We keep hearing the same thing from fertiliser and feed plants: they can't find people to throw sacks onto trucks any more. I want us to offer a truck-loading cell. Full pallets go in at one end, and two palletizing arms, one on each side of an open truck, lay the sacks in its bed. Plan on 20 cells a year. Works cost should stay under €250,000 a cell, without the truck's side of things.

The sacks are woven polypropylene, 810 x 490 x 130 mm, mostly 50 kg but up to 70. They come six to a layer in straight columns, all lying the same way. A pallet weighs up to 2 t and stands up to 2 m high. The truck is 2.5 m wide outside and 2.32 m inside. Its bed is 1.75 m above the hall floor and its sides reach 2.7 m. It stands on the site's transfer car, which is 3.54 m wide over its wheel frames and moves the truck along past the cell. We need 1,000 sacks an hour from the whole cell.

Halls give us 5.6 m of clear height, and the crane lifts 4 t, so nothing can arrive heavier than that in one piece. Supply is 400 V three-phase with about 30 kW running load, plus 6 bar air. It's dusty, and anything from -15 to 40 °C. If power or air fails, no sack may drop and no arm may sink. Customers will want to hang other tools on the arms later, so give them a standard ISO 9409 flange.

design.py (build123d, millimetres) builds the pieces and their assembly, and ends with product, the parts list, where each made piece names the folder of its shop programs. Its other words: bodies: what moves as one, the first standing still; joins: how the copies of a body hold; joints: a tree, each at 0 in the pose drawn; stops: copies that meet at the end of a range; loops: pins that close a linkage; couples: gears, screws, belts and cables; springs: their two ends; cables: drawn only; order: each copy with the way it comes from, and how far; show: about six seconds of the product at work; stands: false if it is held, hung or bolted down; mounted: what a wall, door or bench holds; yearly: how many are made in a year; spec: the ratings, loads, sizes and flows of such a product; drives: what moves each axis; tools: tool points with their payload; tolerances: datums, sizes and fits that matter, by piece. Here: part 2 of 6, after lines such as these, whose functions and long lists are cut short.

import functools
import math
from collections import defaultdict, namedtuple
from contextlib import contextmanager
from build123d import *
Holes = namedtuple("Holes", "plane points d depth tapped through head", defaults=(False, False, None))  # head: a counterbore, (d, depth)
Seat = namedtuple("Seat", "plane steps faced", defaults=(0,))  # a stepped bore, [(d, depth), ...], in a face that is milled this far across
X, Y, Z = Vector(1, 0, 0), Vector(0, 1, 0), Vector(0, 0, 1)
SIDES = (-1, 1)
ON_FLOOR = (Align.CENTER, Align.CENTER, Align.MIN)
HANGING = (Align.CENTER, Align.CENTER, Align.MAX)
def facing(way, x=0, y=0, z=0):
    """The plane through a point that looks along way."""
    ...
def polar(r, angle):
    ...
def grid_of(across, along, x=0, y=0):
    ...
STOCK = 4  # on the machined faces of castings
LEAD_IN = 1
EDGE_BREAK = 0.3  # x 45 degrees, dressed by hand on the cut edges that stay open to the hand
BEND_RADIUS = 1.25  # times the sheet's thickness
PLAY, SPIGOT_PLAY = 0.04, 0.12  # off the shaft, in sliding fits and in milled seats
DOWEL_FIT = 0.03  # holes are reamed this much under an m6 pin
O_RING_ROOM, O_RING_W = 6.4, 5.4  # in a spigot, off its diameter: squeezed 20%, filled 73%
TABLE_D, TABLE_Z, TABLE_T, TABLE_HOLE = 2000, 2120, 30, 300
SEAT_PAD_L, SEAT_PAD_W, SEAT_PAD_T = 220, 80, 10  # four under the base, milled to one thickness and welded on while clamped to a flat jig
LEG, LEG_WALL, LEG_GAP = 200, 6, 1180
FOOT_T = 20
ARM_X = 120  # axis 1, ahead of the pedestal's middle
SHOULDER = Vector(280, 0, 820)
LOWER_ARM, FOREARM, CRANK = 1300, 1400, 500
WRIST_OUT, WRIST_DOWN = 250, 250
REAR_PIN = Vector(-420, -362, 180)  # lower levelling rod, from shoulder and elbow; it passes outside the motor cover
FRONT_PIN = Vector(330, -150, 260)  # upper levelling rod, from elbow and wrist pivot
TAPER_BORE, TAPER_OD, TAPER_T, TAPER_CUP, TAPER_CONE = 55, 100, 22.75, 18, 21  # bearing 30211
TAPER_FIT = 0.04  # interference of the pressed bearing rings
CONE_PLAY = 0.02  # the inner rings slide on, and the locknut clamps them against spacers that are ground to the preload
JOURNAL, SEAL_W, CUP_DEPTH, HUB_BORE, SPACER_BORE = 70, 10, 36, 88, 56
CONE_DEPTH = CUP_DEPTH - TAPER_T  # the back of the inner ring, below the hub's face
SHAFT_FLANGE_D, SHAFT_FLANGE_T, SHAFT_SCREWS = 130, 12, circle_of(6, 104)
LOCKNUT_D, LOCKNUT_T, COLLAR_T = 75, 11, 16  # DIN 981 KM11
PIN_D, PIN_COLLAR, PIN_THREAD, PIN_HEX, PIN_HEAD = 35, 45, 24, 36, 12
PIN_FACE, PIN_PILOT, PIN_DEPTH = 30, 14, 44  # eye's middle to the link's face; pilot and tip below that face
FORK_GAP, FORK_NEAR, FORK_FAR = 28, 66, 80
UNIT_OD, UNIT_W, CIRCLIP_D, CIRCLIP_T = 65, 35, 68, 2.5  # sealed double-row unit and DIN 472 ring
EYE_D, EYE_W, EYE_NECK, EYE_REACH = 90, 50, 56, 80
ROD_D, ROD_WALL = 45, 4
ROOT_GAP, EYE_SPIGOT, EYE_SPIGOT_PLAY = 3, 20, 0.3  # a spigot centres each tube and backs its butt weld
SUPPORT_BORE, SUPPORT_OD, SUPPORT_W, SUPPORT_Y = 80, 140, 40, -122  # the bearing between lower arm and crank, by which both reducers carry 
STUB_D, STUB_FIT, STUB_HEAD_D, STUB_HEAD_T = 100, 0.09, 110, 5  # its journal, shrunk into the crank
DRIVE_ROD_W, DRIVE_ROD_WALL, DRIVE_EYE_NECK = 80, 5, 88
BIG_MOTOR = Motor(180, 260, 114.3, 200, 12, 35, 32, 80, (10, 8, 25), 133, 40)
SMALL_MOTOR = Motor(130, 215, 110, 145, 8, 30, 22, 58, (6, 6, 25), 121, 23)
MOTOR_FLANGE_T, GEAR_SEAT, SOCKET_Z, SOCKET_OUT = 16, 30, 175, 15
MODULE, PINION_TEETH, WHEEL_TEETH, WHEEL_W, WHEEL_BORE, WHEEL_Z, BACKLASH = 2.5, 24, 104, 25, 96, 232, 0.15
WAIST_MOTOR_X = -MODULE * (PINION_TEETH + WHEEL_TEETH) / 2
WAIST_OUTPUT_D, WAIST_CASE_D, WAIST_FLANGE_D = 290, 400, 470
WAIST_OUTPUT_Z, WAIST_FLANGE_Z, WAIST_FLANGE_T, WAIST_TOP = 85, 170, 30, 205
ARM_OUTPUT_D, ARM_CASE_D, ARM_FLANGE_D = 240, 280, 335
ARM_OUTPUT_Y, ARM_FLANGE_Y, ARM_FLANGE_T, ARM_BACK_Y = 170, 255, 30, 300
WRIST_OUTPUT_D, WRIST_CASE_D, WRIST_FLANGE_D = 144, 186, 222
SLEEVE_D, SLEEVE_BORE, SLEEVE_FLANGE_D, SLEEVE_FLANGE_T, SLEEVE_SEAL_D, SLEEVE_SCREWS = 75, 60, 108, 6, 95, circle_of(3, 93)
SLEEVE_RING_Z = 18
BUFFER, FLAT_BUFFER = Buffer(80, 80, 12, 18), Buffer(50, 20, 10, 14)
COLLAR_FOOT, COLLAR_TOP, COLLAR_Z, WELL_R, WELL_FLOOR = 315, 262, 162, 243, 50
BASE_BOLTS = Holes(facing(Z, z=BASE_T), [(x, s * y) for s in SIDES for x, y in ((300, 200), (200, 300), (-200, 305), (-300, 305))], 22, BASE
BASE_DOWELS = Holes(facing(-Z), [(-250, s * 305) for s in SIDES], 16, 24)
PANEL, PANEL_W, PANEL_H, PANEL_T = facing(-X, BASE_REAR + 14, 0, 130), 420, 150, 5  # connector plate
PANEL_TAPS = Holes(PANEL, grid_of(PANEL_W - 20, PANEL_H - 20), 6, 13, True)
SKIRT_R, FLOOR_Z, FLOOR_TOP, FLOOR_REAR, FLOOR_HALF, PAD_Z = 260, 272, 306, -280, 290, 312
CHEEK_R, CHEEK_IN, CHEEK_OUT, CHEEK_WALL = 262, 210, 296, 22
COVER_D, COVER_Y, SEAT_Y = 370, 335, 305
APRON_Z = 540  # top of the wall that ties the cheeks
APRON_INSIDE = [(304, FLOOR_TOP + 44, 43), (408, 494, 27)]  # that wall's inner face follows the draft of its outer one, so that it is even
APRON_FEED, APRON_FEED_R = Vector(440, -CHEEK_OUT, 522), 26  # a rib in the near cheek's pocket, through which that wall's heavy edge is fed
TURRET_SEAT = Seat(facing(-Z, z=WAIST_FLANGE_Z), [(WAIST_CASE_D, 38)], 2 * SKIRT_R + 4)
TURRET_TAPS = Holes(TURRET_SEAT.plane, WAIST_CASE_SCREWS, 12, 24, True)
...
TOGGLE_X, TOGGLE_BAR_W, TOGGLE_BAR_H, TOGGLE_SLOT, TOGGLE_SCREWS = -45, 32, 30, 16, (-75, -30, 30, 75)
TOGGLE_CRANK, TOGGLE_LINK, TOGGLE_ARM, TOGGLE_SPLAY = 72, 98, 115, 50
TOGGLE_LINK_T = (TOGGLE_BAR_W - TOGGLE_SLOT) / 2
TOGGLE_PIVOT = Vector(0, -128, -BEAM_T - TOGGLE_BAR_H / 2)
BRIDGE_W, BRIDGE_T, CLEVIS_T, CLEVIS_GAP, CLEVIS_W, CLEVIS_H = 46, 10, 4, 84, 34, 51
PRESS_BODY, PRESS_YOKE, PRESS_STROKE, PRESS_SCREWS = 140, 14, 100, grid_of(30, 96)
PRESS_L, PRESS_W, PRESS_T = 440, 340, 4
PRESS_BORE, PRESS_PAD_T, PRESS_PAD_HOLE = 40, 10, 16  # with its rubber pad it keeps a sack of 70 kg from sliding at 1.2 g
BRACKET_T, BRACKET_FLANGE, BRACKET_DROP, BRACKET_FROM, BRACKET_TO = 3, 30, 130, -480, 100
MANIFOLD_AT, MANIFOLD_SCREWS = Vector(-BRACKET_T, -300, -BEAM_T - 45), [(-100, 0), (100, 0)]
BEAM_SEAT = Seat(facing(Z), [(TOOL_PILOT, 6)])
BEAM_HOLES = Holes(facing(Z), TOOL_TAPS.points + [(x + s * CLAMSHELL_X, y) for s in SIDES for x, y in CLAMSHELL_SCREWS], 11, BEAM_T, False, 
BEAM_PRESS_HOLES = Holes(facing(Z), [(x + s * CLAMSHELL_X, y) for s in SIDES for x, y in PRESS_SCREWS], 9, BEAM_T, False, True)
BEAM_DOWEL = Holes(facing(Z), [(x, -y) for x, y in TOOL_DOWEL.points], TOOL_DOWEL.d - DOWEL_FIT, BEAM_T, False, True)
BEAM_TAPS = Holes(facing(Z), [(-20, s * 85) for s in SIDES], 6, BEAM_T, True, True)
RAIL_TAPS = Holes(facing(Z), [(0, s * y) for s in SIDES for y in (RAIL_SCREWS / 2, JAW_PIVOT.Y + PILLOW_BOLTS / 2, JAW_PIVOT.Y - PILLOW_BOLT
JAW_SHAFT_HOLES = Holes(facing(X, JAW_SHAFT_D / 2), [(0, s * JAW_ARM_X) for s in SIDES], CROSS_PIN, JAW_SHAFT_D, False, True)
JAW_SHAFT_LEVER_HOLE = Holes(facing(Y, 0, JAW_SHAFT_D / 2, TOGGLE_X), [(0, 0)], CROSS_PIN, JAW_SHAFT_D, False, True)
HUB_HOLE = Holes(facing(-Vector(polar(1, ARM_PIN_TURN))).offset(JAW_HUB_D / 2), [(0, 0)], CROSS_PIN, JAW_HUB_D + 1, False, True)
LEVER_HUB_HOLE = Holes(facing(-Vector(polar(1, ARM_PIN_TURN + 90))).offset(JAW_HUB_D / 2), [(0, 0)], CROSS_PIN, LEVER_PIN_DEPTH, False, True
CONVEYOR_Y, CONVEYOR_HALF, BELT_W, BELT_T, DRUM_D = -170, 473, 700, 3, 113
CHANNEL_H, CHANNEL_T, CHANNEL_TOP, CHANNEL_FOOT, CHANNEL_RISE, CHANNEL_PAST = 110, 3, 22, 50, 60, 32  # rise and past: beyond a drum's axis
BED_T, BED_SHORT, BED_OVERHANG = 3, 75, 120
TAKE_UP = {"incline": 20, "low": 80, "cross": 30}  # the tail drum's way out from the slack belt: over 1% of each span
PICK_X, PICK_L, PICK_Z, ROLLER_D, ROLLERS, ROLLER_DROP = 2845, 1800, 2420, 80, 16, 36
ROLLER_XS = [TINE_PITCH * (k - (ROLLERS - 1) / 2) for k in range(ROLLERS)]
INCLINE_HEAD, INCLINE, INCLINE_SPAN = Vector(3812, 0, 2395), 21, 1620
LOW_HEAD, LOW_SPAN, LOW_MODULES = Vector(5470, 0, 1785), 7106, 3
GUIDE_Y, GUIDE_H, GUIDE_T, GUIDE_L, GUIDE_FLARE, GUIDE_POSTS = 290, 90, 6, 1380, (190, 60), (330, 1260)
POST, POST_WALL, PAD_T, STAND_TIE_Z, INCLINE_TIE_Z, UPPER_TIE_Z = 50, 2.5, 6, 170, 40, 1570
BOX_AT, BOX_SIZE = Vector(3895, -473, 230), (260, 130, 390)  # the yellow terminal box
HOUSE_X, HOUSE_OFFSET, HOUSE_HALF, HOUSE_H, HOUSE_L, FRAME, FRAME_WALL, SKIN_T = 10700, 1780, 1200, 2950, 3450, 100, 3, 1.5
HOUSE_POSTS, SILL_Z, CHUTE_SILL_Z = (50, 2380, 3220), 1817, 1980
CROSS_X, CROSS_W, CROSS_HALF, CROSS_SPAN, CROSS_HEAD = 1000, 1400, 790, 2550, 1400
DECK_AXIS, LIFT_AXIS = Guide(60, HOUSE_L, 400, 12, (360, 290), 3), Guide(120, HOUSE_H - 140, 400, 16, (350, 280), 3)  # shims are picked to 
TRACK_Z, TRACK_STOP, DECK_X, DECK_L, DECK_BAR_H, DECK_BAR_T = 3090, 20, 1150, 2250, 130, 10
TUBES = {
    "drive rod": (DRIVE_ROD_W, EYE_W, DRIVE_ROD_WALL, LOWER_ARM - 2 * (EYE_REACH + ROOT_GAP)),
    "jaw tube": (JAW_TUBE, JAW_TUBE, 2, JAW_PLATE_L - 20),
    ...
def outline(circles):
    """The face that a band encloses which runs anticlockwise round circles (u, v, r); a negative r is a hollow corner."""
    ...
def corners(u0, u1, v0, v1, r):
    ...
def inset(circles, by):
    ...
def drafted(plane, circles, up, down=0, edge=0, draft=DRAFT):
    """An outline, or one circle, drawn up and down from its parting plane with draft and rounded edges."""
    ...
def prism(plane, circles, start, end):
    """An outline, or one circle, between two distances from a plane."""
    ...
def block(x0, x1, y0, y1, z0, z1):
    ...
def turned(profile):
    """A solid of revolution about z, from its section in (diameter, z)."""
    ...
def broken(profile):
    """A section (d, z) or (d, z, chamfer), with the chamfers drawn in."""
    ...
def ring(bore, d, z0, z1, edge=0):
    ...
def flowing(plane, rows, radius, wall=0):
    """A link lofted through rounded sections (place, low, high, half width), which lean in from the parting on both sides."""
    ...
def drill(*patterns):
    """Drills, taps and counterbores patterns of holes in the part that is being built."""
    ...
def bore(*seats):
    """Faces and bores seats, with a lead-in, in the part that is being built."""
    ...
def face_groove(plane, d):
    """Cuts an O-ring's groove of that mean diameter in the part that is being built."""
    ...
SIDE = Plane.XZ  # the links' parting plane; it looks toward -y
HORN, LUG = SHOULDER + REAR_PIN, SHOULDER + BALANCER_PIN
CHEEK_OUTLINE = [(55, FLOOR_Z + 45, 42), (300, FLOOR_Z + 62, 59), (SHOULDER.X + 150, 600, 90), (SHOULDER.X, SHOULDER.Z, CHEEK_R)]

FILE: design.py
HORN_OUTLINE = [(70, 640, 60), (SHOULDER.X - 40, SHOULDER.Z + 185, 60), (HORN.X, HORN.Z, 58)]


@functools.cache
def turret_skin():
    with BuildPart() as skin:
        add(drafted(SIDE, CHEEK_OUTLINE, CHEEK_OUT, CHEEK_OUT, edge=14))
        add(drafted(SIDE, HORN_OUTLINE, CHEEK_OUT - 3, edge=10))
        add(drafted(SIDE, [(SHOULDER.X, SHOULDER.Z, 203)], SEAT_Y + STOCK, SEAT_Y + STOCK))
        for (seat, _), height in ((HORN_PIN, 45), (LUG_PIN, 20)):
            add(drafted(seat.plane.offset(-height), [(0, 0, 36)], height + STOCK))
        x, y, z = STOP_LUG
        add(drafted(SIDE, corners(x - STOP_LUG_W / 2 + 6, x + STOP_LUG_W / 2, z - STOP_LUG_H / 2 - 5, FLOOR_TOP - 4, 10), STOCK - y, draft=1.2))
        add(drafted(SIDE, [(LUG.X, LUG.Z, 56)], 0, CHEEK_OUT - 3, edge=6))
        add(drafted(SIDE, corners(FLOOR_REAR, 130, FLOOR_Z - 6, FLOOR_TOP + 4, 14), FLOOR_HALF, FLOOR_HALF, draft=1.2))
        add(turned([(0, WAIST_FLANGE_Z - STOCK), (2 * SKIRT_R, WAIST_FLANGE_Z - STOCK), (2 * SKIRT_R, FLOOR_TOP - 8), (0, FLOOR_TOP - 8)]))
        add(drafted(SIDE, corners(WAIST_MOTOR_X - 92, 57, FLOOR_Z + 10, PAD_Z + STOCK, 6), 92, 92, draft=1.2))
    return skin.part


def turret_stops():
    """On the near cheek: a block behind the lower arm, and a wall under the crank with a nose for the crank's heel"""
    half, root = FLAT_BUFFER.d / 2 + 5, CHEEK_OUT - 10
    with BuildPart() as stops:
        x, z, y = BACK_STOP
        add(prism(LEANING_BACK, corners(x - 45, x, z - half, z + half, 5), y - half, root))
        x, z, y = CRANK_STOP
        add(prism(CRANK_LOW, corners(x - half, x + half, z - 26, z, 5), y - half, root))
        add(prism(SIDE, corners(71, 97, FLOOR_TOP - 10, 645, 5), y - half, root))
        add(prism(CRANK_HIGH, [(188, -FLAT_BUFFER.h - 4, 4), (232, -70, 4), (285, -52, 4), (232, -FLAT_BUFFER.h - 4, 4)], -CRANK_HUB_IN - 4, root))
    return stops.part


@functools.cache
def turret_cores():
    """The room between the cheeks with their pockets, and the gear case under the floor"""
    with BuildPart() as gap:
        room = [(-240, PAD_Z + 19, 20), (55, PAD_Z + 19, 20), (84, 440, -9), (117, FLOOR_TOP + 22, 24), (298, FLOOR_TOP + 34, 36),
                (410, 495, 20), (442, APRON_Z - 10, -10), (600, APRON_Z + 20, 20), (600, 1160, 20), (-240, 1160, 20)]
        add(prism(SIDE, room, -CHEEK_IN, CHEEK_IN))
        add(drafted(SIDE, APRON_INSIDE, CHEEK_IN - 10, CHEEK_IN - 10))
        pocket = [(58, FLOOR_TOP + 12, 14), (296, FLOOR_TOP + 32, 34), (SHOULDER.X + 150, 600, 62), (SHOULDER.X, SHOULDER.Z, CHEEK_R - 28)]
        with BuildPart(mode=Mode.PRIVATE) as pockets:
            add(prism(SIDE, pocket, CHEEK_WALL - CHEEK_OUT, CHEEK_OUT - CHEEK_WALL))
            add(prism(SIDE, [(SHOULDER.X, SHOULDER.Z, 186)], -SEAT_Y, SEAT_Y), mode=Mode.SUBTRACT)
            add(prism(SIDE, [(LUG.X, LUG.Z, 54)], -SEAT_Y, -250), mode=Mode.SUBTRACT)
            x, y, z = APRON_FEED
            add(prism(SIDE, [(x, z, APRON_FEED_R), (x + 40, z - 26, APRON_FEED_R)], 0, -y), mode=Mode.SUBTRACT)
            add(block(-300, 700, 1 - CHEEK_IN, CHEEK_IN - 1, 0, 1300), mode=Mode.SUBTRACT)
            add(block(75, 93, -SEAT_Y, SEAT_Y, 0, 440), mode=Mode.SUBTRACT)
        add(pockets.part)
        add(prism(SIDE, [(-15, 850, 15), (40, 995, 22), (HORN.X, HORN.Z, 27)], 0, 250))
        add(prism(SIDE, [(SHOULDER.X, SHOULDER.Z, 190)], -CHEEK_IN - 14, CHEEK_IN + 14))
        add(turret_stops(), mode=Mode.SUBTRACT)
        for seat in CHEEK_SEATS:
            add(prism(seat.plane, [(0, 0, ARM_CASE_D / 2 - STOCK)], -100, 0))
            add(prism(seat.plane, [(0, 0, ARM_FLANGE_D / 2 - STOCK + 1)], ARM_FLANGE_Y + STOCK - SEAT_Y, STOCK + 2))
    with BuildPart() as case:
        add(turned(broken([(0, WAIST_FLANGE_Z - 10), (WAIST_CASE_D - 2 * STOCK, WAIST_FLANGE_Z - 10), (WAIST_CASE_D - 2 * STOCK, WAIST_TOP + 1),
                           (2 * SKIRT_R - 56, WAIST_TOP + 6, 6), (2 * SKIRT_R - 56, PAD_Z - 34, 12), (0, PAD_Z - 34)])))
        add(prism(TURRET_SEAL_SEAT.plane, [(0, 0, SLEEVE_D / 2 + 4)], -40, STOCK + 6))
        add(prism(TURRET_MOTOR_SEAT.plane, [(0, 0, BIG_MOTOR.pilot / 2 - STOCK)], -40, STOCK + 6))
    return gap.part, case.part


def make_turret():
    with BuildPart() as turret:
        add(turret_skin())
        for core in turret_cores():
            add(core, mode=Mode.SUBTRACT)
        add(prism(Plane.XY, corners(FLOOR_REAR, 58, -95, 95, 25), PAD_Z, PAD_Z + 6), mode=Mode.SUBTRACT)
        with Locations(STOP_LUG_TAPS.plane):
            Box(STOP_LUG_W + 6, STOP_LUG_H + 6, STOCK + 1, align=ON_FLOOR, mode=Mode.SUBTRACT)
        bore(TURRET_SEAT, TURRET_SEAL_SEAT, TURRET_MOTOR_SEAT, *CHEEK_SEATS, HORN_PIN[0], LUG_PIN[0])
        face_groove(TURRET_MOTOR_SEAT.plane, BIG_MOTOR.groove)
        drill(TURRET_CLAMP, *CHEEK_CLAMPS, STOP_LUG_TAPS, *STOP_TAPS, *TURRET_ZEROS)
        drill(TURRET_TAPS, TURRET_MOTOR_TAPS, TURRET_PORT, *CHEEK_TAPS, HORN_PIN[1], LUG_PIN[1], BUFFER_TAPS, FLOOR_TOOLING, *CHEEK_TOOLING)
    return turret.part


def lower_arm_beam(wall=0):
    return flowing(Plane.XY, LOWER_ARM_ROWS, 26, wall)


@functools.cache
def lower_arm_skin():
    with BuildPart() as skin:
        add(lower_arm_beam())
        with Locations(SIDE.offset(-FOOT_NEAR - 6)):  # room for the crank
            Cone(CRANK_ROOM, CRANK_ROOM + 90, 90, align=ON_FLOOR, mode=Mode.SUBTRACT)
        add(drafted(SIDE, [(0, 0, FOOT_R)], -FOOT_NEAR, ARM_OUTPUT_Y, edge=4))
        add(drafted(SIDE, [(0, 0, 150)], 0, ARM_OUTPUT_Y + 5 + STOCK))
        add(drafted(SIDE, [(0, 0, SUPPORT_BOSS_R + 4)], STOCK - SUPPORT_Y))
        for x, z in ELBOW_PADS:
            add(drafted(SIDE, corners(x, 20, z - ELBOW_PAD_W / 2, z + ELBOW_PAD_W / 2, 12), 0, ELBOW_PAD_W, edge=5))
        add(drafted(SIDE, [(0, LOWER_ARM, HEAD_R)], HEAD_Y - 4, HEAD_Y - 4, edge=4))
        add(drafted(SIDE, [(0, LOWER_ARM, 74)], HEAD_Y + STOCK, HEAD_Y + STOCK))
    return skin.part


@functools.cache
def lower_arm_core():
    """The hollow beam and foot, the fork, and the cable ways"""
    floor = LOWER_ARM - HEAD_SLOT
    with BuildPart() as core:
        add(lower_arm_beam(LOWER_ARM_WALL))
        add(block(-300, 300, -200, 200, FOOT_R - 36, floor - FORK_FLOOR_T).fuse(block(-300, 60, 0, ARM_OUTPUT_Y - 40, 90, FOOT_R)), mode=Mode.INTERSECT)
        with Locations(SIDE.offset(-FOOT_NEAR - 20)):
            Cone(CRANK_ROOM + 6, CRANK_ROOM + 106, 100, align=ON_FLOOR, mode=Mode.SUBTRACT)
        foot = [(0, 0, FOOT_R - FOOT_WALL), (80, FOOT_R - 32, 30)]
        add(prism(SIDE, foot, 0, -FOOT_NEAR - 20))
        add(drafted(SIDE, foot, 0, ARM_OUTPUT_Y - 40, draft=FOOT_TAPER))
        add(prism(SUPPORT_SEAT.plane, [(0, 0, SUPPORT_OD / 2 - STOCK)], -60, STOCK + 2))
        add(prism(SIDE, [(0, 0, 70)], -ARM_OUTPUT_Y - 11, 0))
        x, z = ELBOW_PADS[1]
        add(prism(SIDE, corners(x + 32, 20, z - 38, z + 38, 8), 14 - ELBOW_PAD_W, -14))
        add(prism(facing(X), corners(-HEAD_GAP, HEAD_GAP, floor, LOWER_ARM + 130, 16), -130, 170))
        add(prism(SIDE, FORK_POCKET, -HEAD_GAP - FORK_POCKET_DEPTH, HEAD_GAP + FORK_POCKET_DEPTH))
        add(prism(SIDE, [(0, LOWER_ARM, JOURNAL / 2 - STOCK)], -HEAD_Y - 6, HEAD_Y + 6))
        add(prism(Plane.XY, [(GROMMET_X, 0, GROMMET_D / 2)], floor - 30, floor + 10))
        add(prism(facing(-X, z=385), [(0, 0, 54)], -60, 50))
    return core.part


def make_lower_arm():
    with BuildPart() as arm:
        add(lower_arm_skin())
        add(lower_arm_core(), mode=Mode.SUBTRACT)
        bore(ARM_SEATS[1], SUPPORT_SEAT, *HEAD_SEATS)
        drill(ARM_TAPS[1], HEAD_TAPS, LOWER_ARM_CLAMP, LOWER_ARM_ZERO, *ELBOW_TAPS)
    return arm.part


def forearm_beam(wall=0):
    return flowing(Plane((0, 0, 0), x_dir=Z, z_dir=X), FOREARM_ROWS, 24, wall)


@functools.cache
def forearm_skin():
    with BuildPart() as skin:
        add(forearm_beam())
        add(drafted(SIDE, [(0, 0, ELBOW_HUB_R)], ELBOW_HUB_Y + STOCK, ELBOW_HUB_Y + STOCK))
        add(drafted(SIDE, [(FOREARM, 0, NOSE_R)], NOSE_Y + STOCK, NOSE_Y + STOCK))
        add(drafted(SIDE, [(-CRANK, 0, 56)], FORK_NEAR - 2, FORK_FAR, edge=4))
        add(drafted(SIDE, [(-CRANK, 0, 39)], FORK_NEAR + STOCK))
    return skin.part


@functools.cache
def forearm_cores():
    """The hollow beam with its windows, the tail's fork and the two hub bores."""
    fork = [(-CRANK - 80, -80, 10), (-115, -80, 10), (-300, 5, -20), (-390, 85, -20), (-420, 170, 10), (-CRANK - 80, 170, 10)]
    with BuildPart() as room:
        add(forearm_beam(FOREARM_WALL))
        add(prism(SIDE, inset(fork, -FOREARM_WALL), -100, 100), mode=Mode.SUBTRACT)
        add(block(-CRANK, FOREARM - NOSE_R - 6, -100, 100, -100, 400), mode=Mode.INTERSECT)
        add(prism(SIDE, [(0, 0, ELBOW_HUB_R - 22)], -100, 100), mode=Mode.SUBTRACT)
        for (x, z, length, height, slope), near in zip(FOREARM_WINDOWS, (0, 84, 0)):
            u, v = polar((length - height) / 2, slope)
            add(prism(SIDE, [(x - u, z - v, height / 2), (x + u, z + v, height / 2)], -84, near))
    return room.part, prism(SIDE, fork, -FORK_GAP, FORK_GAP), *(prism(SIDE, [(x, 0, HUB_BORE / 2)], -y - STOCK - 2, y + STOCK + 2) for x, y in ((0, ELBOW_HUB_Y), (FOREARM, NOSE_Y)))


def make_forearm():
    with BuildPart() as arm:
        add(forearm_skin())
        for core in forearm_cores():
            add(core, mode=Mode.SUBTRACT)
        bore(*ELBOW_SEATS, *NOSE_SEATS, TAIL_PIN[0])
        drill(TAIL_PIN[1], *FOREARM_TOOLING, *FOREARM_CLAMPS)
    return arm.part


@functools.cache
def crank_skin():
    face, tip, near = -ARM_OUTPUT_Y - 5 - STOCK, -CRANK - 70, -FORK_NEAR - STOCK
    plan = [(HEEL_X + HEEL_R + 5, face + 8, 8), (HEEL_X + HEEL_R + 5, CRANK_HUB_IN - 8, 8), (CRANK_GUSSET_X, CRANK_HUB_IN + 50, -50),
            (CRANK_NECK_X + 50, CRANK_NECK_Y + 50, -50), (CRANK_NECK_X - 60, FORK_FAR - 72, 60), (tip, FORK_FAR - 8, 8), (tip, FORK_GAP + 8, 8),
            (CRANK_SLOT - 20, FORK_GAP - 20, -20), (CRANK_SLOT - 20, 20 - FORK_GAP, -20), (tip, -FORK_GAP - 8, 8), (tip, near + 8, 8), (CRANK_SLOT - 16, near - 16, -16), (CRANK_SLOT + 92, face + 88, 88)]
    with BuildPart() as skin:
        add(prism(SIDE, [(0, 0, CRANK_HUB_R - 10), (HEEL_X, 0, HEEL_R)], -100, 200))
        split(bisect_by=Plane.XY)
        add(prism(SIDE, [(0, 0, CRANK_HUB_R), (-215, 145, -110), (-CRANK, 0, 54), (-240, -262, -200)], -100, 200))
        add(drafted(Plane.XY, plan, CRANK_HUB_R + 5, CRANK_HUB_R + 5, draft=1.1), mode=Mode.INTERSECT)
    return skin.part


def make_crank():
    with BuildPart() as crank:
        add(crank_skin())
        split(bisect_by=CRANK_PAD, keep=Keep.BOTTOM)
        bore(CRANK_SEAT, TAIL_PIN[0])
        drill(ARM_TAPS[0], TAIL_PIN[1], HEEL_TAP)
    return crank.part


LINK_OUTLINE = [(0, 0, LINK_HUB_R + 4), (160, -20, -80), (FRONT_PIN.X, FRONT_PIN.Z, 46), (REAR_PIN.X, REAR_PIN.Z, 48), (-145, -75, -80)]


def link_roof(wall=0):
    """All that lies outside the elbow link's five facets."""
    with BuildPart() as outside:
        with BuildSketch():
            facets = [(-500, -300), (-380, -300), (-200, LINK_FACET), (130, LINK_FACET), (290, -230), (400, -230)]
            Polygon(*[(x, y + wall) for x, y in facets[::-1]], (-500, -400), (400, -400), align=None)
        extrude(amount=400, both=True)
    return outside.part


@functools.cache
def elbow_link_skin():
    parting = SIDE.offset(-LINK_IN - STOCK)
    with BuildPart() as skin:
        add(drafted(parting, LINK_OUTLINE, 135))
        add(link_roof(), mode=Mode.SUBTRACT)
        add(drafted(SIDE.offset(268), [(0, 0, LINK_HUB_R - 3)], -LINK_OUT - 268 + STOCK))
        add(drafted(LINK_REAR_PIN[0].plane.offset(-39), [(0, 0, 37)], 39 + STOCK))
    return skin.part

@functools.cache
def elbow_link_core():
    """The dished inner side and the hub's bore"""
    with BuildPart() as core:
        add(block(-490, 390, -290, LINK_IN + STOCK + 2, -100, 330))
        add(link_roof(LINK_RIM), mode=Mode.SUBTRACT)
        add(prism(SIDE, inset(LINK_OUTLINE, LINK_RIM_T), -LINK_IN - STOCK, 300))
        add(link_roof(LINK_WALL), mode=Mode.SUBTRACT)
        add(prism(LINK_REAR_PIN[0].plane, [(0, 0, 40)], -LINK_REAR_PIN[1].depth, 0), mode=Mode.SUBTRACT)
        add(prism(LINK_FRONT_PIN[0].plane, [(0, 0, 38)], -50, STOCK), mode=Mode.SUBTRACT)
        add(prism(LINK_SEATS[1].plane, [(0, 0, LINK_HUB_R - 3)], -100, STOCK), mode=Mode.SUBTRACT)
        add(prism(SIDE, [(0, 0, HUB_BORE / 2)], -LINK_IN - STOCK - 1, -LINK_OUT + STOCK + 2))
    return core.part


def make_elbow_link():
    with BuildPart() as link:
        add(elbow_link_skin())
        add(elbow_link_core(), mode=Mode.SUBTRACT)
        bore(*LINK_SEATS, LINK_REAR_PIN[0], LINK_FRONT_PIN[0])
        drill(LINK_REAR_PIN[1], LINK_FRONT_PIN[1], LINK_TOOLING)
    return link.part


def wrist_drum():
    with BuildPart() as drum:
        add(prism(Plane.XY, [(WRIST_OUT, 0, DRUM_R)], DRUM_BOTTOM - 20, DRUM_TOP + 20))
        add(drafted(SIDE, corners(WRIST_OUT - 160, WRIST_OUT + 160, DRUM_BOTTOM - STOCK, DRUM_TOP, 10), WRIST_Y - 1, WRIST_Y - 1, draft=1.1), mode=Mode.INTERSECT)
    return drum.part


@functools.cache
def wrist_skin():
    with BuildPart() as skin:
        add(drafted(SIDE, [(0, 0, 80), (WRIST_OUT - 70, -92, 36), (WRIST_OUT - 20, -12, 36)], WRIST_CHEEK, WRIST_CHEEK, edge=6))
        add(drafted(SIDE, [(10, 0, 60), (WRIST_OUT + 55, -80, 40), (FRONT_PIN.X, FRONT_PIN.Z, 48)], WRIST_CHEEK + 4, edge=6))
        add(drafted(SIDE, [(0, 0, 72)], WRIST_Y + STOCK, WRIST_Y + STOCK))
        add(drafted(WRIST_PIN[0].plane.offset(-25), [(0, 0, 36)], 25 + STOCK))
        add(wrist_drum())
    return skin.part


@functools.cache
def wrist_core():
    """The fork and the motor's well"""
    with BuildPart() as core:
        add(block(-110, WRIST_OUT + 160, -WRIST_GAP, WRIST_GAP, DRUM_BOTTOM - 30, FRONT_PIN.Z + 80))
        add(wrist_drum(), mode=Mode.SUBTRACT)
        add(prism(Plane.XY, corners(WRIST_OUT - DRUM_R + 16, WRIST_OUT + DRUM_R - 16, -92, 92, 88), DRUM_BOTTOM + 36, DRUM_TOP + 20))
        add(prism(Plane.XY, [(WRIST_OUT, 0, ADAPTER_PILOT / 2 - STOCK)], DRUM_BOTTOM - 10, 0))
    return core.part


def make_wrist_housing():
    with BuildPart() as housing:
        add(wrist_skin())
        add(wrist_core(), mode=Mode.SUBTRACT)
        bore(*WRIST_SEATS, WRIST_PIN[0], DRUM_SEAT)
        drill(WRIST_TAPS, WRIST_PIN[1], DRUM_TAPS, DRUM_CLAMP, WRIST_TOOLING)
    return housing.part


# ---------------------------------------------------------------- the arm's turned and milled pieces
def shaft_section(cheek, hub, nut):
    """Flange on the far cheek, journal as far as the first bearing, bearing seat, and M55 x 2 for the locknut."""
    shoulder, end = hub - CONE_DEPTH - cheek, nut - LOCKNUT_T - 4 - cheek
    return broken([(0, end), (TAPER_BORE - CONE_PLAY, end, 1.5), (TAPER_BORE - CONE_PLAY, shoulder), (JOURNAL - PLAY, shoulder, 1), (JOURNAL - PLAY, 0), (SHAFT_FLANGE_D, 0, 1),
                   (SHAFT_FLANGE_D, SHAFT_FLANGE_T, 1), (SHAFT_SPIGOT - PLAY, SHAFT_FLANGE_T), (SHAFT_SPIGOT - PLAY, SHAFT_FLANGE_T + 4, 1), (0, SHAFT_FLANGE_T + 4)])


def pin_section(neck):
    """Thread, bearing seat, the collar that clamps the inner ring, and the blank of the hexagon."""
    tip, pilot = -PIN_FACE - PIN_DEPTH, -PIN_FACE - PIN_PILOT
    return broken([(0, tip), (PIN_THREAD, tip, 2), (PIN_THREAD, pilot + 4), (PIN_D - 0.02, pilot + 4, 1), (PIN_D - 0.02, UNIT_W / 2), (PIN_COLLAR - PLAY, UNIT_W / 2, 0.5),
                   (PIN_COLLAR - PLAY, neck + PIN_HEAD, 1), (0, neck + PIN_HEAD)])


SPRING_PILOT = INNER_COIL.d - 2 * INNER_COIL.wire - 2
SECTIONS = {
    "centre gear": ring(WHEEL_BORE, MODULE * (WHEEL_TEETH + 2), 0, WHEEL_W, 0.5),
    "pinion": ring(BIG_MOTOR.shaft, MODULE * (PINION_TEETH + 2), 0, GEAR_SEAT, 0.5),
    "cable sleeve": broken([(SLEEVE_BORE, -SLEEVE_FLANGE_T, 3), (SLEEVE_FLANGE_D, -SLEEVE_FLANGE_T, 0.5), (SLEEVE_FLANGE_D, 0, 0.5), (SLEEVE_D - PLAY, 0),
                            (SLEEVE_D - PLAY, PAD_Z + 6 - WELL_FLOOR, 2), (SLEEVE_BORE, PAD_Z + 6 - WELL_FLOOR, 3)]),
    "motor cover": broken([(BIG_MOTOR.pilot, COVER_T - COVER_WALL), (ARM_CASE_D, COVER_T - COVER_WALL), (ARM_CASE_D, 0, 1.5), (ARM_FLANGE_D, 0, 1), (ARM_FLANGE_D, COVER_SPIGOT),
                           (COVER_D, COVER_SPIGOT, 1), (COVER_D, COVER_T, 8), (BIG_MOTOR.pilot, COVER_T, 1)]),
    "wrist adapter": broken([(SMALL_MOTOR.pilot, ADAPTER_H - ADAPTER_WALL), (WRIST_CASE_D, ADAPTER_H - ADAPTER_WALL), (WRIST_CASE_D, 0, 1), (ADAPTER_D, 0, 1),
                             (ADAPTER_D, ADAPTER_HOLES.depth, 1), (ADAPTER_PILOT - SPIGOT_PLAY, ADAPTER_HOLES.depth), (ADAPTER_PILOT - SPIGOT_PLAY, ADAPTER_H, 1), (SMALL_MOTOR.pilot, ADAPTER_H, 1)]),
    "tool flange": broken([(40, 8), (TOOL_PILOT, 8), (TOOL_PILOT, 0, 1), (TOOL_D, 0, 1), (TOOL_D, TOOL_T, 1), (WRIST_OUTPUT_D, TOOL_T, 0.5), (WRIST_OUTPUT_D, TOOL_HOLES.depth), (40, TOOL_HOLES.depth)]),
    "elbow shaft": shaft_section(HEAD_Y, ELBOW_HUB_Y, ELBOW_NUT_Y),
    "wrist shaft": shaft_section(WRIST_Y, NOSE_Y, WRIST_NUT_Y),
    "elbow sleeve": ring(TAPER_BORE + 0.1, JOURNAL - PLAY, 0, 2 * CONE_DEPTH - LINK_IN - ELBOW_HUB_Y, 1),
    "wrist sleeve": ring(TAPER_BORE + 0.1, JOURNAL - PLAY, 0, CONE_DEPTH - WRIST_NUT_Y - NOSE_Y, 1),
    "elbow collar": ring(TAPER_BORE + 0.1, JOURNAL - PLAY, 0, COLLAR_T, 1),
    **{f"{name} spacer": ring(SPACER_BORE, JOURNAL - 2, 0, hub - 2 * (CONE_DEPTH + TAPER_CONE), 1) for name, hub in (("elbow", 2 * ELBOW_HUB_Y), ("nose", 2 * NOSE_Y), ("link", LINK_IN - LINK_OUT))},
    "crank journal": broken([(0, 0.5), (STUB_HEAD_D, 0.5, 0.5), (STUB_HEAD_D, 0.5 + STUB_HEAD_T, 0.5), (STUB_D + STUB_FIT, 0.5 + STUB_HEAD_T), (STUB_D + STUB_FIT, ARM_OUTPUT_Y + SUPPORT_Y, 2),
                             (SUPPORT_BORE + TAPER_FIT, ARM_OUTPUT_Y + SUPPORT_Y), (SUPPORT_BORE + TAPER_FIT, ARM_OUTPUT_Y + SUPPORT_Y + SUPPORT_W + 2, 2), (0, ARM_OUTPUT_Y + SUPPORT_Y + SUPPORT_W + 2)]),
    "pin spacer": ring(PIN_D + 0.1, PIN_COLLAR - 1, 0, PIN_FACE - UNIT_W / 2, 0.5),
    "rod pin": pin_section(PIN_FACE - 2),
    "fork pin": pin_section(FORK_NEAR + 2),
    "balancer trunnion": broken([(0, 5), (SHAFT_SPIGOT, 5), (SHAFT_SPIGOT, 0, 0.5), (SHAFT_FLANGE_D, 0, 1), (SHAFT_FLANGE_D, TRUNNION_T, 1), (JOURNAL, TRUNNION_T, 4), (JOURNAL, TRUNNION_L, 2),
                                 (PIN_D, TRUNNION_L, 1), (PIN_D, TRUNNION_L - PIN_PILOT - 2), (0, TRUNNION_L - PIN_PILOT - 2)]),
    "balancer head": broken([(0, -LID_SPIGOT), (CAP_PILOT, -LID_SPIGOT, 1), (CAP_PILOT, 0), (CAN_D, 0), (CAN_D, LID_T, 1.5), (0, LID_T)]),
    "balancer gland": broken([(BUSH_D, -CAP_SPIGOT, 0.5), (CAP_PILOT, -CAP_SPIGOT, 1), (CAP_PILOT, 0), (CAN_D, 0), (CAN_D, CAP_T, 4), (BUSH_D, CAP_T, 0.5)]),
    "balancer piston": broken([(17.5, -CAP_SPIGOT), (PISTON_ROD_D + 0.2, -CAP_SPIGOT), (PISTON_ROD_D + 0.2, -2 * CAP_SPIGOT, 1), (SPRING_PILOT, -2 * CAP_SPIGOT, 2),
                               (SPRING_PILOT, -CAP_SPIGOT), (CAN_BORE - 1, -CAP_SPIGOT, 1), (CAN_BORE - 1, PISTON_T - CAP_SPIGOT, 1), (17.5, PISTON_T - CAP_SPIGOT)]),
}
TRUNNION_TAP = Holes(facing(Z, z=TRUNNION_L), [(0, 0)], PIN_THREAD, PIN_DEPTH + 6, True)


def tooth_gaps(teeth):
    """The gaps of an involute spur gear with a tooth on +x."""
    pitch = MODULE * teeth / 2
    base, root, tip = pitch * math.cos(math.radians(20)), pitch - 1.25 * MODULE, pitch + MODULE + 0.2

    def flank(r, side):
        unrolled = [math.tan(a) - a for a in (math.acos(min(base / r, 1)), math.radians(20))]
        return polar(r, side * math.degrees((math.pi * MODULE / 2 + BACKLASH) / (2 * pitch) + unrolled[0] - unrolled[1]))

    low = max(base, root + 0.4 * MODULE)
    with BuildSketch() as gap:
        with BuildLine():
            for side in SIDES:
                ThreePointArc(flank(low, side), flank(pitch, side), flank(tip, side))
            Polyline(flank(low, -1), (root, flank(low, -1)[1] + 0.5), (root, flank(low, 1)[1] - 0.5), flank(low, 1))
            Line(flank(tip, -1), flank(tip, 1))
        make_face()
    with BuildSketch() as gaps:
        with PolarLocations(0, teeth, 180 / teeth):
            add(gap.sketch)
    return gaps.sketch


def make_centre_gear():
    with BuildPart() as gear:
        add(turned(SECTIONS["centre gear"]))
        drill(WHEEL_HOLES)
        extrude(tooth_gaps(WHEEL_TEETH), WHEEL_W, dir=Z, mode=Mode.SUBTRACT)
    return gear.part


KEYWAY_TO = BIG_MOTOR.shaft / 2 + 3.3  # DIN 6885


def make_pinion():
    with BuildPart() as gear:
        add(turned(SECTIONS["pinion"]))
        Box(KEYWAY_TO, BIG_MOTOR.key[0], GEAR_SEAT, align=(Align.MIN, Align.CENTER, Align.MIN), mode=Mode.SUBTRACT)
        extrude(tooth_gaps(PINION_TEETH), GEAR_SEAT, dir=Z, mode=Mode.SUBTRACT)
    return gear.part


def turned_piece(name, *patterns):
    with BuildPart() as piece:
        add(turned(SECTIONS[name]))
        drill(*patterns)
    return piece.part


def make_cable_sleeve():
    with BuildPart() as sleeve:
        add(turned_piece("cable sleeve", SLEEVE_HOLES))
        add(turned(ring(SLEEVE_D - O_RING_ROOM, SLEEVE_D, SLEEVE_RING_Z - O_RING_W / 2, SLEEVE_RING_Z + O_RING_W / 2)), mode=Mode.SUBTRACT)
    return sleeve.part


def make_motor_cover():
    with BuildPart() as cover:
        add(turned_piece("motor cover", COVER_HOLES, COVER_TAPS, COVER_PORTS))
        face_groove(COVER_TAPS.plane, BIG_MOTOR.groove)
    return cover.part


def make_wrist_adapter():
    with BuildPart() as adapter:
        add(turned_piece("wrist adapter", ADAPTER_HOLES, ADAPTER_TAPS, *ADAPTER_PORTS, *ADAPTER_WAYS, ADAPTER_STAY_TAP, ADAPTER_ZERO))
        face_groove(ADAPTER_TAPS.plane, SMALL_MOTOR.groove)
    return adapter.part


def make_tool_flange():
    return turned_piece("tool flange", TOOL_HOLES, TOOL_TAPS, TOOL_DOWEL, TOOL_ZERO)


def make_elbow_shaft():
    return turned_piece("elbow shaft", SHAFT_HOLES)


def make_wrist_shaft():
    return turned_piece("wrist shaft", SHAFT_HOLES)


def make_elbow_sleeve():
    return turned_piece("elbow sleeve")


def make_wrist_sleeve():
    return turned_piece("wrist sleeve")


def make_elbow_collar():
    return turned_piece("elbow collar")


def make_elbow_spacer():
    return turned_piece("elbow spacer")


def make_nose_spacer():
    return turned_piece("nose spacer")


def make_link_spacer():
    return turned_piece("link spacer")


def make_crank_journal():
    return turned_piece("crank journal")


def make_pin_spacer():
    return turned_piece("pin spacer")


def make_balancer_trunnion():
    return turned_piece("balancer trunnion", TRUNNION_HOLES, TRUNNION_TAP)


def make_balancer_head():
    return turned_piece("balancer head", *LID_TAPS, LID_PORTS)


def make_balancer_gland():
    return turned_piece("balancer gland")


WEAR_GROOVE = (WEAR_RING_BORE, -WEAR_RING_W / 2 - 0.1, WEAR_RING_W / 2 + 0.1, CAN_BORE)


def make_balancer_piston():
    root, start, end, over = WEAR_GROOVE
    with BuildPart() as piston:
        add(turned_piece("balancer piston", PISTON_VENTS))
        add(turned(ring(root, over, start, end)), mode=Mode.SUBTRACT)
    return piston.part


def hexagon_pin(name):
    with BuildPart() as pin:
        add(turned(SECTIONS[name]))
        with BuildSketch(Plane.XY.offset(SECTIONS[name][-1][1])):
            Circle(PIN_COLLAR)
            RegularPolygon(PIN_HEX / 2, 6, major_radius=False, mode=Mode.SUBTRACT)
        extrude(amount=-PIN_HEAD, mode=Mode.SUBTRACT)
    return pin.part


def make_rod_pin():
    return hexagon_pin("rod pin")


def make_fork_pin():
    return hexagon_pin("fork pin")


EYE_SEAT = Seat(facing(Z, z=EYE_W / 2), [(UNIT_OD - TAPER_FIT, (EYE_W + UNIT_W) / 2), (UNIT_OD - 9, EYE_W + 0.5)])


def eye_outline(neck, reach=EYE_REACH):
    end = [(reach + 3, side * (neck / 2 - 3), 3) for side in SIDES]
    waist = [(50, side * (neck / 2 + 20), -20) if neck == EYE_NECK else (50, side * (neck / 2 + 500), -500) for side in SIDES]
    with BuildSketch() as sketch:
        add(outline([(0, 0, EYE_D / 2), waist[0], *end, waist[1]]))
        split(bisect_by=facing(-X, reach))
    return sketch.sketch


def rod_spigot():
    with BuildSketch() as section:
        Circle((ROD_D - EYE_SPIGOT_PLAY) / 2 - ROD_WALL)
    return section.face()


def drive_rod_spigot():
    with BuildSketch() as section:
        RectangleRounded(DRIVE_ROD_W - 2 * DRIVE_ROD_WALL - EYE_SPIGOT_PLAY, EYE_W - 2 * DRIVE_ROD_WALL - EYE_SPIGOT_PLAY, DRIVE_ROD_WALL + 1)
    return section.face()


def eye(neck, spigot=None):
    with BuildPart() as piece:
        extrude(eye_outline(neck), EYE_W / 2, both=True)
        if spigot:
            extrude(facing(X, EYE_REACH) * spigot, EYE_SPIGOT, dir=X)
        bore(EYE_SEAT)
        with Locations((0, 0, UNIT_W / 2)):  # DIN 472 groove
            Cylinder(CIRCLIP_D / 2, CIRCLIP_T + 0.15, align=ON_FLOOR, mode=Mode.SUBTRACT)
    return piece.part


def make_rod_eye():
    return eye(EYE_NECK, rod_spigot())


def make_balancer_eye():
    return eye(EYE_NECK)


def make_drive_rod_eye():
    return eye(DRIVE_EYE_NECK, drive_rod_spigot())


def round_tube(d, wall, length):
    with BuildPart() as tube:
        with BuildSketch():
            Circle(d / 2)
            Circle(d / 2 - wall, mode=Mode.SUBTRACT)
        extrude(amount=length)
    return tube.part


def box_tube(w, h, wall, length, mitre=0, foot=0):
    """Hollow section along z, its ends cut square or at a slope along x."""
    with BuildPart() as tube:
        with BuildSketch(Plane.XY.offset(-w)):
            RectangleRounded(w, h, 2 * wall)
            RectangleRounded(w - 2 * wall, h - 2 * wall, wall, mode=Mode.SUBTRACT)
        extrude(amount=length + 2 * w)
        split(bisect_by=Plane((0, 0, 0), z_dir=(-math.tan(math.radians(foot)), 0, 1)))
        split(bisect_by=Plane((0, 0, length), z_dir=(-math.tan(math.radians(mitre)), 0, 1)), keep=Keep.BOTTOM)
    return tube.part


def make_lower_levelling_rod():
    return round_tube(ROD_D, ROD_WALL, LOWER_ARM - 2 * (EYE_REACH + ROOT_GAP))


def make_upper_levelling_rod():
    return round_tube(ROD_D, ROD_WALL, FOREARM - 2 * (EYE_REACH + ROOT_GAP))


def make_drive_rod():
    return box_tube(*TUBES["drive rod"])


def make_balancer_can():
    with BuildPart() as can:
        add(round_tube(CAN_D, CAN_WALL, CAN_L))
        drill(*CAN_HOLES)
    return can.part


def make_balancer_rod():
    with BuildPart() as rod:
        Cylinder(PISTON_ROD_GROUND / 2, PISTON_ROD_L, align=ON_FLOOR)
        drill(PISTON_ROD_TAP)
    return rod.part


def make_balancer_spring():
    return round_tube(OUTER_COIL.d, OUTER_COIL.wire, SPRING_FITTED)


def make_inner_balancer_spring():
    return round_tube(INNER_COIL.d, INNER_COIL.wire, SPRING_FITTED)


def plate(flat, thickness, *patterns, centred=False, dressed=False):
    with BuildPart() as piece:
        extrude(flat, thickness / 2 if centred else thickness, dir=Z, both=centred)
        if dressed:
            chamfer([edge for face in piece.faces().filter_by(Plane.XY) for edge in face.outer_wire().edges()], EDGE_BREAK)
        drill(*patterns)
    return piece.part


def connector_plate_flat():
    with BuildSketch() as flat:
        RectangleRounded(PANEL_W, PANEL_H, 8)
        with Locations(*SOCKETS):
            RectangleRounded(*SOCKET_CUT, 3, mode=Mode.SUBTRACT)
        with Locations(*BUTTONS, KEY_SWITCH):
            Circle(BUTTON_D / 2 + 0.15, mode=Mode.SUBTRACT)
        with Locations(*PANEL_TAPS.points):
            Circle(3.5, mode=Mode.SUBTRACT)
    return flat.face()


def make_connector_plate():
    return plate(connector_plate_flat(), PANEL_T, SOCKET_TAPS, STANDOFF_TAPS)


def make_brake_board():
    with BuildPart() as board:
        Box(BOARD_W, BOARD_H, BOARD_T, align=ON_FLOOR)
        with Locations(*BOARD_HOLES):
            Hole(1.6)
    return board.part


# ---------------------------------------------------------------- pedestal
def table_flat():
    """The top is welded from two halves, since the torch's table is 1500 wide"""
    with BuildSketch() as flat:
        Circle(TABLE_D / 2)
        with Locations((ARM_X, 0)):
            Circle(TABLE_HOLE / 2, mode=Mode.SUBTRACT)  # way to the screws of axis 1
        Rectangle(2 * TABLE_D, TABLE_D, align=(Align.CENTER, Align.MAX), mode=Mode.SUBTRACT)
    return flat.face()


def make_pedestal_top():
    return plate(table_flat(), TABLE_T, TABLE_TAPS, TABLE_DOWEL, dressed=True)


def seat_pad_flat():
    """Its slots pass either pair of the base's bolts, and its middle a dowel."""
    with BuildSketch() as flat:
        SlotOverall(SEAT_PAD_L, SEAT_PAD_W)
        Circle(BASE_DOWELS.d / 2 + 3, mode=Mode.SUBTRACT)
        with GridLocations(121, 0, 2, 1):
            SlotCenterToCenter(21, BASE_BOLTS.d + 4, mode=Mode.SUBTRACT)
    return flat.face()


def make_seat_pad():
    return plate(seat_pad_flat(), SEAT_PAD_T)


def pedestal_foot_flat():
    """The lip for two M24 anchors lies inside the legs"""
    with BuildSketch() as flat:
        with Locations((FOOT_LIP / 2, FOOT_LIP / 2)):
            RectangleRounded(LEG + FOOT_LIP + 16, LEG + FOOT_LIP + 16, 14)
        with Locations(*ANCHORS):
            Circle(ANCHOR_D / 2, mode=Mode.SUBTRACT)
    return flat.face()


def make_pedestal_foot():
    return plate(pedestal_foot_flat(), FOOT_T, dressed=True)


def make_pedestal_leg():
    return box_tube(*TUBES["pedestal leg"])


def make_pedestal_tie():
    return box_tube(*TUBES["pedestal tie"])


def make_pedestal_joist():
    return box_tube(*TUBES["pedestal joist"])


# ---------------------------------------------------------------- twin gripper
def folded(line, thickness, length, dressed=False):
    """Sheet folded along x, from the middle line of its section in (y, z)."""
    with BuildPart() as sheet:
        with BuildSketch(Plane.YZ):
            with BuildLine():
                FilletPolyline(*line, radius=(BEND_RADIUS + 0.5) * thickness)
            trace(line_width=thickness)
        extrude(amount=length / 2, dir=X, both=True)
        if dressed:
            cut = [*sheet.faces().filter_by(Plane.YZ), *(sheet.faces().sort_by_distance((0, *end))[0] for end in (line[0], line[-1]))]
            chamfer([edge for face in cut for edge in face.edges() if not math.isclose(edge.length, thickness, abs_tol=0.001)], EDGE_BREAK)
    return sheet.part


def make_gripper_beam():
    with BuildPart() as beam:
        Box(BEAM_L, BEAM_W, BEAM_T, align=HANGING)
        chamfer(beam.faces().filter_by(Plane.YZ).edges(), EDGE_BREAK)
        bore(BEAM_SEAT)
        drill(BEAM_HOLES, BEAM_PRESS_HOLES, BEAM_DOWEL, BEAM_TAPS)
    return beam.part


def make_clamshell_rail():
    with BuildPart() as rail:
        Box(RAIL, RAIL_L, RAIL, align=HANGING)
        chamfer(rail.faces().filter_by(Plane.XZ).edges(), EDGE_BREAK)
        drill(RAIL_TAPS)
    return rail.part


def make_jaw_shaft():
    with BuildPart() as shaft:
        Cylinder(JAW_SHAFT_D / 2, JAW_SHAFT_L)
        chamfer(shaft.edges().filter_by(GeomType.CIRCLE), LEAD_IN)
        drill(JAW_SHAFT_HOLES, JAW_SHAFT_LEVER_HOLE)
    return shaft.part


JAW_PLATE_BACK = -TINE_D / 2 - JAW_PLATE_T
HUB_BORE_HOLE = Holes(facing(Z, z=JAW_ARM_T / 2), [(0, 0)], JAW_SHAFT_D, JAW_ARM_T, False, True)  # H7 on bright bar h9
LEVER_END = polar(LEVER_R, 90 - LEVER_OPEN + JAW_OPEN)
LEVER_HOLE = Holes(HUB_BORE_HOLE.plane, [LEVER_END], LEVER_BUSH, JAW_ARM_T, False, True)
CRANK_HOLES = Holes(HUB_BORE_HOLE.plane, [(0, 0), polar(TOGGLE_ARM, -TOGGLE_SPLAY), (TOGGLE_CRANK, 0)], LEVER_BUSH, JAW_ARM_T, False, True)
TOGGLE_LINK_HOLES = Holes(facing(Z, z=TOGGLE_LINK_T / 2), [(0, 0), (TOGGLE_LINK, 0)], LEVER_PIN - DOWEL_FIT, TOGGLE_LINK_T, False, True)
TOGGLE_BAR_L, TOGGLE_THROAT = 2 * (14 - TOGGLE_PIVOT.Y), 48
TOGGLE_BAR_HOLES = Holes(facing(X, TOGGLE_BAR_W / 2), [(s * TOGGLE_PIVOT.Y, 0) for s in SIDES], LEVER_PIN - DOWEL_FIT, TOGGLE_BAR_W, False, True)
TOGGLE_BAR_TAPS = Holes(facing(Z, z=TOGGLE_BAR_H / 2), [(0, y) for y in TOGGLE_SCREWS], 10, TOGGLE_BAR_H, True, True)


def jaw_arm_flat():
    end = 10 - JAW_PLATE_TOP - JAW_PLATE_W
    return outline([(0, 0, JAW_HUB_D / 2), (JAW_PLATE_BACK + 2, 5 - JAW_PLATE_TOP, 30), (JAW_PLATE_BACK - 7, end, 7), (JAW_PLATE_BACK + 40, 12 - JAW_PLATE_TOP, -40)]).face()


def make_jaw_arm():
    return plate(jaw_arm_flat(), JAW_ARM_T, HUB_BORE_HOLE, HUB_HOLE, centred=True)


def jaw_lever_flat():
    return outline([(0, 0, JAW_HUB_D / 2), (*LEVER_END, LEVER_BOSS)]).face()


def make_jaw_lever():
    return plate(jaw_lever_flat(), JAW_ARM_T, HUB_BORE_HOLE, LEVER_HOLE, LEVER_HUB_HOLE, centred=True)


def toggle_crank_flat():
    """Its hollow sides clear the beam and the rod's fork."""
    pivot, rod, knee = ((*p, LEVER_BOSS) for p in CRANK_HOLES.points)
    return outline([pivot, (13, -47, -20), rod, (81, -42, -15), knee]).face()


def make_toggle_crank():
    return plate(toggle_crank_flat(), JAW_ARM_T, CRANK_HOLES, centred=True)


def toggle_link_flat():
    return outline([(*p, LEVER_BOSS) for p in TOGGLE_LINK_HOLES.points]).face()


def make_toggle_link():
    return plate(toggle_link_flat(), TOGGLE_LINK_T, TOGGLE_LINK_HOLES, centred=True)


def make_toggle_bar():
    with BuildPart() as bar:
        Box(TOGGLE_BAR_W, TOGGLE_BAR_L, TOGGLE_BAR_H)
        with BuildSketch(), GridLocations(0, TOGGLE_BAR_L, 1, 2):
            SlotOverall(2 * TOGGLE_THROAT, TOGGLE_SLOT, rotation=90)
        extrude(amount=TOGGLE_BAR_H, both=True, mode=Mode.SUBTRACT)
        drill(TOGGLE_BAR_HOLES, TOGGLE_BAR_TAPS)
    return bar.part


def blank(length, width, corner=0, holes=(), d=0):
    with BuildSketch() as flat:
        Rectangle(length, width)
        if corner:
            fillet(flat.vertices(), corner)
        if holes:
            with Locations(*holes):
                Circle(d / 2, mode=Mode.SUBTRACT)
    return flat.face()


def jaw_plate_flat():
    return blank(JAW_PLATE_L, JAW_PLATE_W, 6)


def make_jaw_plate():
    return plate(jaw_plate_flat(), JAW_PLATE_T, dressed=True)


def make_jaw_tube():
    return box_tube(*TUBES["jaw tube"])

def make_tine():
    with BuildPart() as tine:
        with BuildLine():
            tip = Vector(0, -TINE_KNEE) + Vector(polar(TINE_FINGER, TINE_BEND - 90))
            FilletPolyline((0, -TINE_TOP), (0, -TINE_KNEE), tip, radius=TINE_R)
        with BuildSketch(Plane.XZ.offset(TINE_TOP)):
            Circle(TINE_D / 2)
        sweep()
        chamfer(tine.faces().filter_by(GeomType.PLANE).edges(), TINE_END)
    return tine.part


def bridge_flat():
    return blank(2 * RAIL_X + RAIL, BRIDGE_W, 4, [(s * RAIL_X, 0) for s in SIDES], 11)


def make_cylinder_bridge():
    return plate(bridge_flat(), BRIDGE_T, dressed=True)


CLEVIS_LINE = [(s * (CLEVIS_GAP + CLEVIS_T) / 2, z) for s, z in ((-1, CLEVIS_H + 17), (-1, CLEVIS_T / 2), (1, CLEVIS_T / 2), (1, CLEVIS_H + 17))]
CLEVIS_HOLE = Holes(facing(Y, 0, CLEVIS_GAP / 2 + CLEVIS_T, CLEVIS_H), [(0, 0)], LEVER_PIN, CLEVIS_GAP + 2 * CLEVIS_T, False, True)


def make_cylinder_clevis():
    with BuildPart() as clevis:
        add(folded(CLEVIS_LINE, CLEVIS_T, CLEVIS_W))
        drill(CLEVIS_HOLE)
    return clevis.part


def hold_down_flat(hole=9):
    with BuildSketch() as flat:
        Rectangle(PRESS_L, PRESS_W)
        with GridLocations(PRESS_L, 0, 2, 1):
            Rectangle(PRESS_L - 100, PRESS_W - 200, mode=Mode.SUBTRACT)
        fillet(flat.vertices(), 15)
        with Locations(*PRESS_SCREWS):
            Circle(hole / 2, mode=Mode.SUBTRACT)
    return flat.face()


def make_hold_down_plate():
    return plate(hold_down_flat(), PRESS_T, dressed=True)


def make_hold_down_pad():
    return plate(hold_down_flat(PRESS_PAD_HOLE), PRESS_PAD_T)


BRACKET_L = BRACKET_TO - BRACKET_FROM
BRACKET_MIDDLE = (BRACKET_TO + BRACKET_FROM) / 2
BRACKET_LINE = [(BRACKET_FLANGE, -BRACKET_T / 2), (BRACKET_T / 2, -BRACKET_T / 2), (BRACKET_T / 2, -BRACKET_DROP)]
BRACKET_CUTS = [corners(70, BRACKET_L, -200, -24, 20), corners(-190, -30, -200, -90, 38)]
BRACKET_HOLES = [Holes(facing(Z), [(y - BRACKET_MIDDLE, -x) for x, y in BEAM_TAPS.points], 6.6, BRACKET_T, False, True),
                 Holes(facing(-Y, MANIFOLD_AT.Y - BRACKET_MIDDLE, 0, MANIFOLD_AT.Z + BEAM_T), MANIFOLD_SCREWS, 6.6, BRACKET_T, False, True)]


def make_valve_bracket():
    with BuildPart() as bracket:
        add(folded(BRACKET_LINE, BRACKET_T, BRACKET_L, dressed=True))
        for cut in BRACKET_CUTS:
            add(prism(SIDE, cut, -5, 5), mode=Mode.SUBTRACT)
        drill(*BRACKET_HOLES)
    return bracket.part


# ---------------------------------------------------------------- conveyors and depalletizer
CHANNEL_LINE = [(CHANNEL_TOP, -CHANNEL_T / 2), (CHANNEL_T / 2, -CHANNEL_T / 2), (CHANNEL_T / 2, CHANNEL_T / 2 - CHANNEL_H), (CHANNEL_FOOT, CHANNEL_T / 2 - CHANNEL_H)]


def belt_channel(length, take_up=0):
    """A belt's channel: its length, and at both ends a hole for the head drum or a take-up slot for the tail drum."""
    return length, [[(s * (length / 2 - CHANNEL_PAST - x), -CHANNEL_RISE, 6.5) for x in ((0, take_up + 10) if take_up else (0,))] for s in SIDES]


LOW_MODULE = (LOW_SPAN + 2 * CHANNEL_PAST) / LOW_MODULES
CHANNELS = {"pick": (PICK_L, [[(x, -ROLLER_DROP, 4.5)] for x in ROLLER_XS]),
            "low": belt_channel(LOW_MODULE), "tail": belt_channel(LOW_MODULE + TAKE_UP["low"], TAKE_UP["low"]),
            **{name: belt_channel(span + TAKE_UP[name] + 2 * CHANNEL_PAST, TAKE_UP[name]) for name, span in (("incline", INCLINE_SPAN), ("cross", CROSS_SPAN))}}
BEDS = {"incline": (INCLINE_SPAN - 2 * BED_SHORT, BELT_W), "low": ((LOW_SPAN - 2 * BED_SHORT) // LOW_MODULES, BELT_W), "cross": (CROSS_SPAN - 2 * BED_SHORT, CROSS_W)}
BEARERS = {"incline": 3, "low": 4, "cross": 8}  # under each bed


def channel(length, cuts):
    with BuildPart() as piece:
        add(folded(CHANNEL_LINE, CHANNEL_T, length, dressed=True))
        add([prism(SIDE, cut, -5, 5) for cut in cuts], mode=Mode.SUBTRACT)
    return piece.part


def make_pick_channel():
    return channel(*CHANNELS["pick"])


def make_incline_channel():
    return channel(*CHANNELS["incline"])


def make_low_channel():
    return channel(*CHANNELS["low"])


def make_tail_channel():
    return channel(*CHANNELS["tail"])


def make_cross_channel():
    return channel(*CHANNELS["cross"])


def make_incline_bed():
    return cut_plate("incline bed", dressed=True)


def make_low_bed():
    return cut_plate("low bed", dressed=True)


def make_cross_bed():
    return cut_plate("cross bed", dressed=True)


def make_pick_leg():
    return box_tube(*TUBES["pick leg"])


def make_low_leg():
    return box_tube(*TUBES["low leg"])


def make_middle_incline_leg():
    return box_tube(*TUBES["middle incline leg"])


def make_short_incline_leg():
    return box_tube(*TUBES["short incline leg"])


def make_cross_tie():
    return box_tube(*TUBES["cross tie"])


def make_pick_tie():
    return box_tube(*TUBES["pick tie"])


def make_incline_tie():
    return box_tube(*TUBES["incline tie"])


def make_end_tie():
    return box_tube(*TUBES["end tie"])


def make_middle_tie():
    return box_tube(*TUBES["middle tie"])


def make_bed_bearer():
    return box_tube(*TUBES["bed bearer"])


def make_cross_bed_bearer():
    return box_tube(*TUBES["cross bed bearer"])


def make_sill_block():
    return plate(blank(POST, POST), FRAME)


def make_housing_post():
    return box_tube(*TUBES["housing post"])


def make_housing_head_rail():
    return box_tube(*TUBES["housing head rail"])


def make_housing_side_rail():
    return box_tube(*TUBES["housing side rail"])


def make_housing_short_rail():
    return box_tube(*TUBES["housing short rail"])


def make_housing_cross_rail():
    return box_tube(*TUBES["housing cross rail"])


def make_platform_beam():
    return box_tube(*TUBES["platform beam"])


def make_platform_riser():
    return box_tube(*TUBES["platform riser"])


def make_platform_bearer():
    return box_tube(*TUBES["platform bearer"])


def make_platform_rim():
    return box_tube(*TUBES["platform rim"])


def make_outrigger():
    return box_tube(*TUBES["outrigger"])


def make_outrigger_brace():
    return box_tube(*TUBES["outrigger brace"])


def make_deck_tie():
    return box_tube(*TUBES["deck tie"])


def wall_holes(plane, points, width, d, access):
    """Screw holes in one wall of a hollow section, and a way for head and key in the other."""
    back = Plane(plane.offset(-width).location * Rot(180, 0, 0))
    return Holes(plane, points, d, 8, False, True), Holes(back, [(u, -v) for u, v in points], access, 8, False, True)


BOX_SCREWS = [(0, z) for z in (50, BOX_SIZE[2] - 50)]
BOX_LEG_HOLES = wall_holes(facing(X, POST / 2, 0, BOX_AT.Z - PAD_T), BOX_SCREWS, POST, 9, 15)


def make_long_incline_leg():
    with BuildPart() as leg:
        add(box_tube(*TUBES["long incline leg"]))
        drill(*BOX_LEG_HOLES)
    return leg.part


def track_screws(guide):
    return [(x, 0) for x in ((DECK_X - 30, *HOUSE_POSTS) if guide is DECK_AXIS else (200, 1050, 1950, 2750))]


LIFT_POST_HOLES = wall_holes(Plane((FRAME / 2, 0, -PAD_T), x_dir=Z, z_dir=X), track_screws(LIFT_AXIS), FRAME, 17.5, 25)


def make_lift_post():
    with BuildPart() as post:
        add(box_tube(*TUBES["lift post"]))
        drill(*LIFT_POST_HOLES)
    return post.part


GUIDE_LINE = [(0, GUIDE_T / 2), (GUIDE_L, GUIDE_T / 2), (GUIDE_L + GUIDE_FLARE[0], GUIDE_FLARE[1])]


def make_side_guide():
    return folded(GUIDE_LINE, GUIDE_T, GUIDE_H, dressed=True)


def guide_bracket_flat():
    reach = CONVEYOR_HALF - GUIDE_Y - GUIDE_T
    with BuildSketch() as flat:
        Polygon((0, -60), (0, 45), (reach, 45), (reach, 70), (-25, 70), (-25, -60), align=None)
        fillet(flat.vertices().group_by(Axis.X)[0], 10)
    return flat.face()


def gearmotor_screws(size):
    return grid_of(0.7 * size, 0.7 * size)


def motor_centre(guide):
    """Where the pinion lies in a carriage: along it, and above the track's seat."""
    return guide.carriage / 2, 1.55 * guide.size
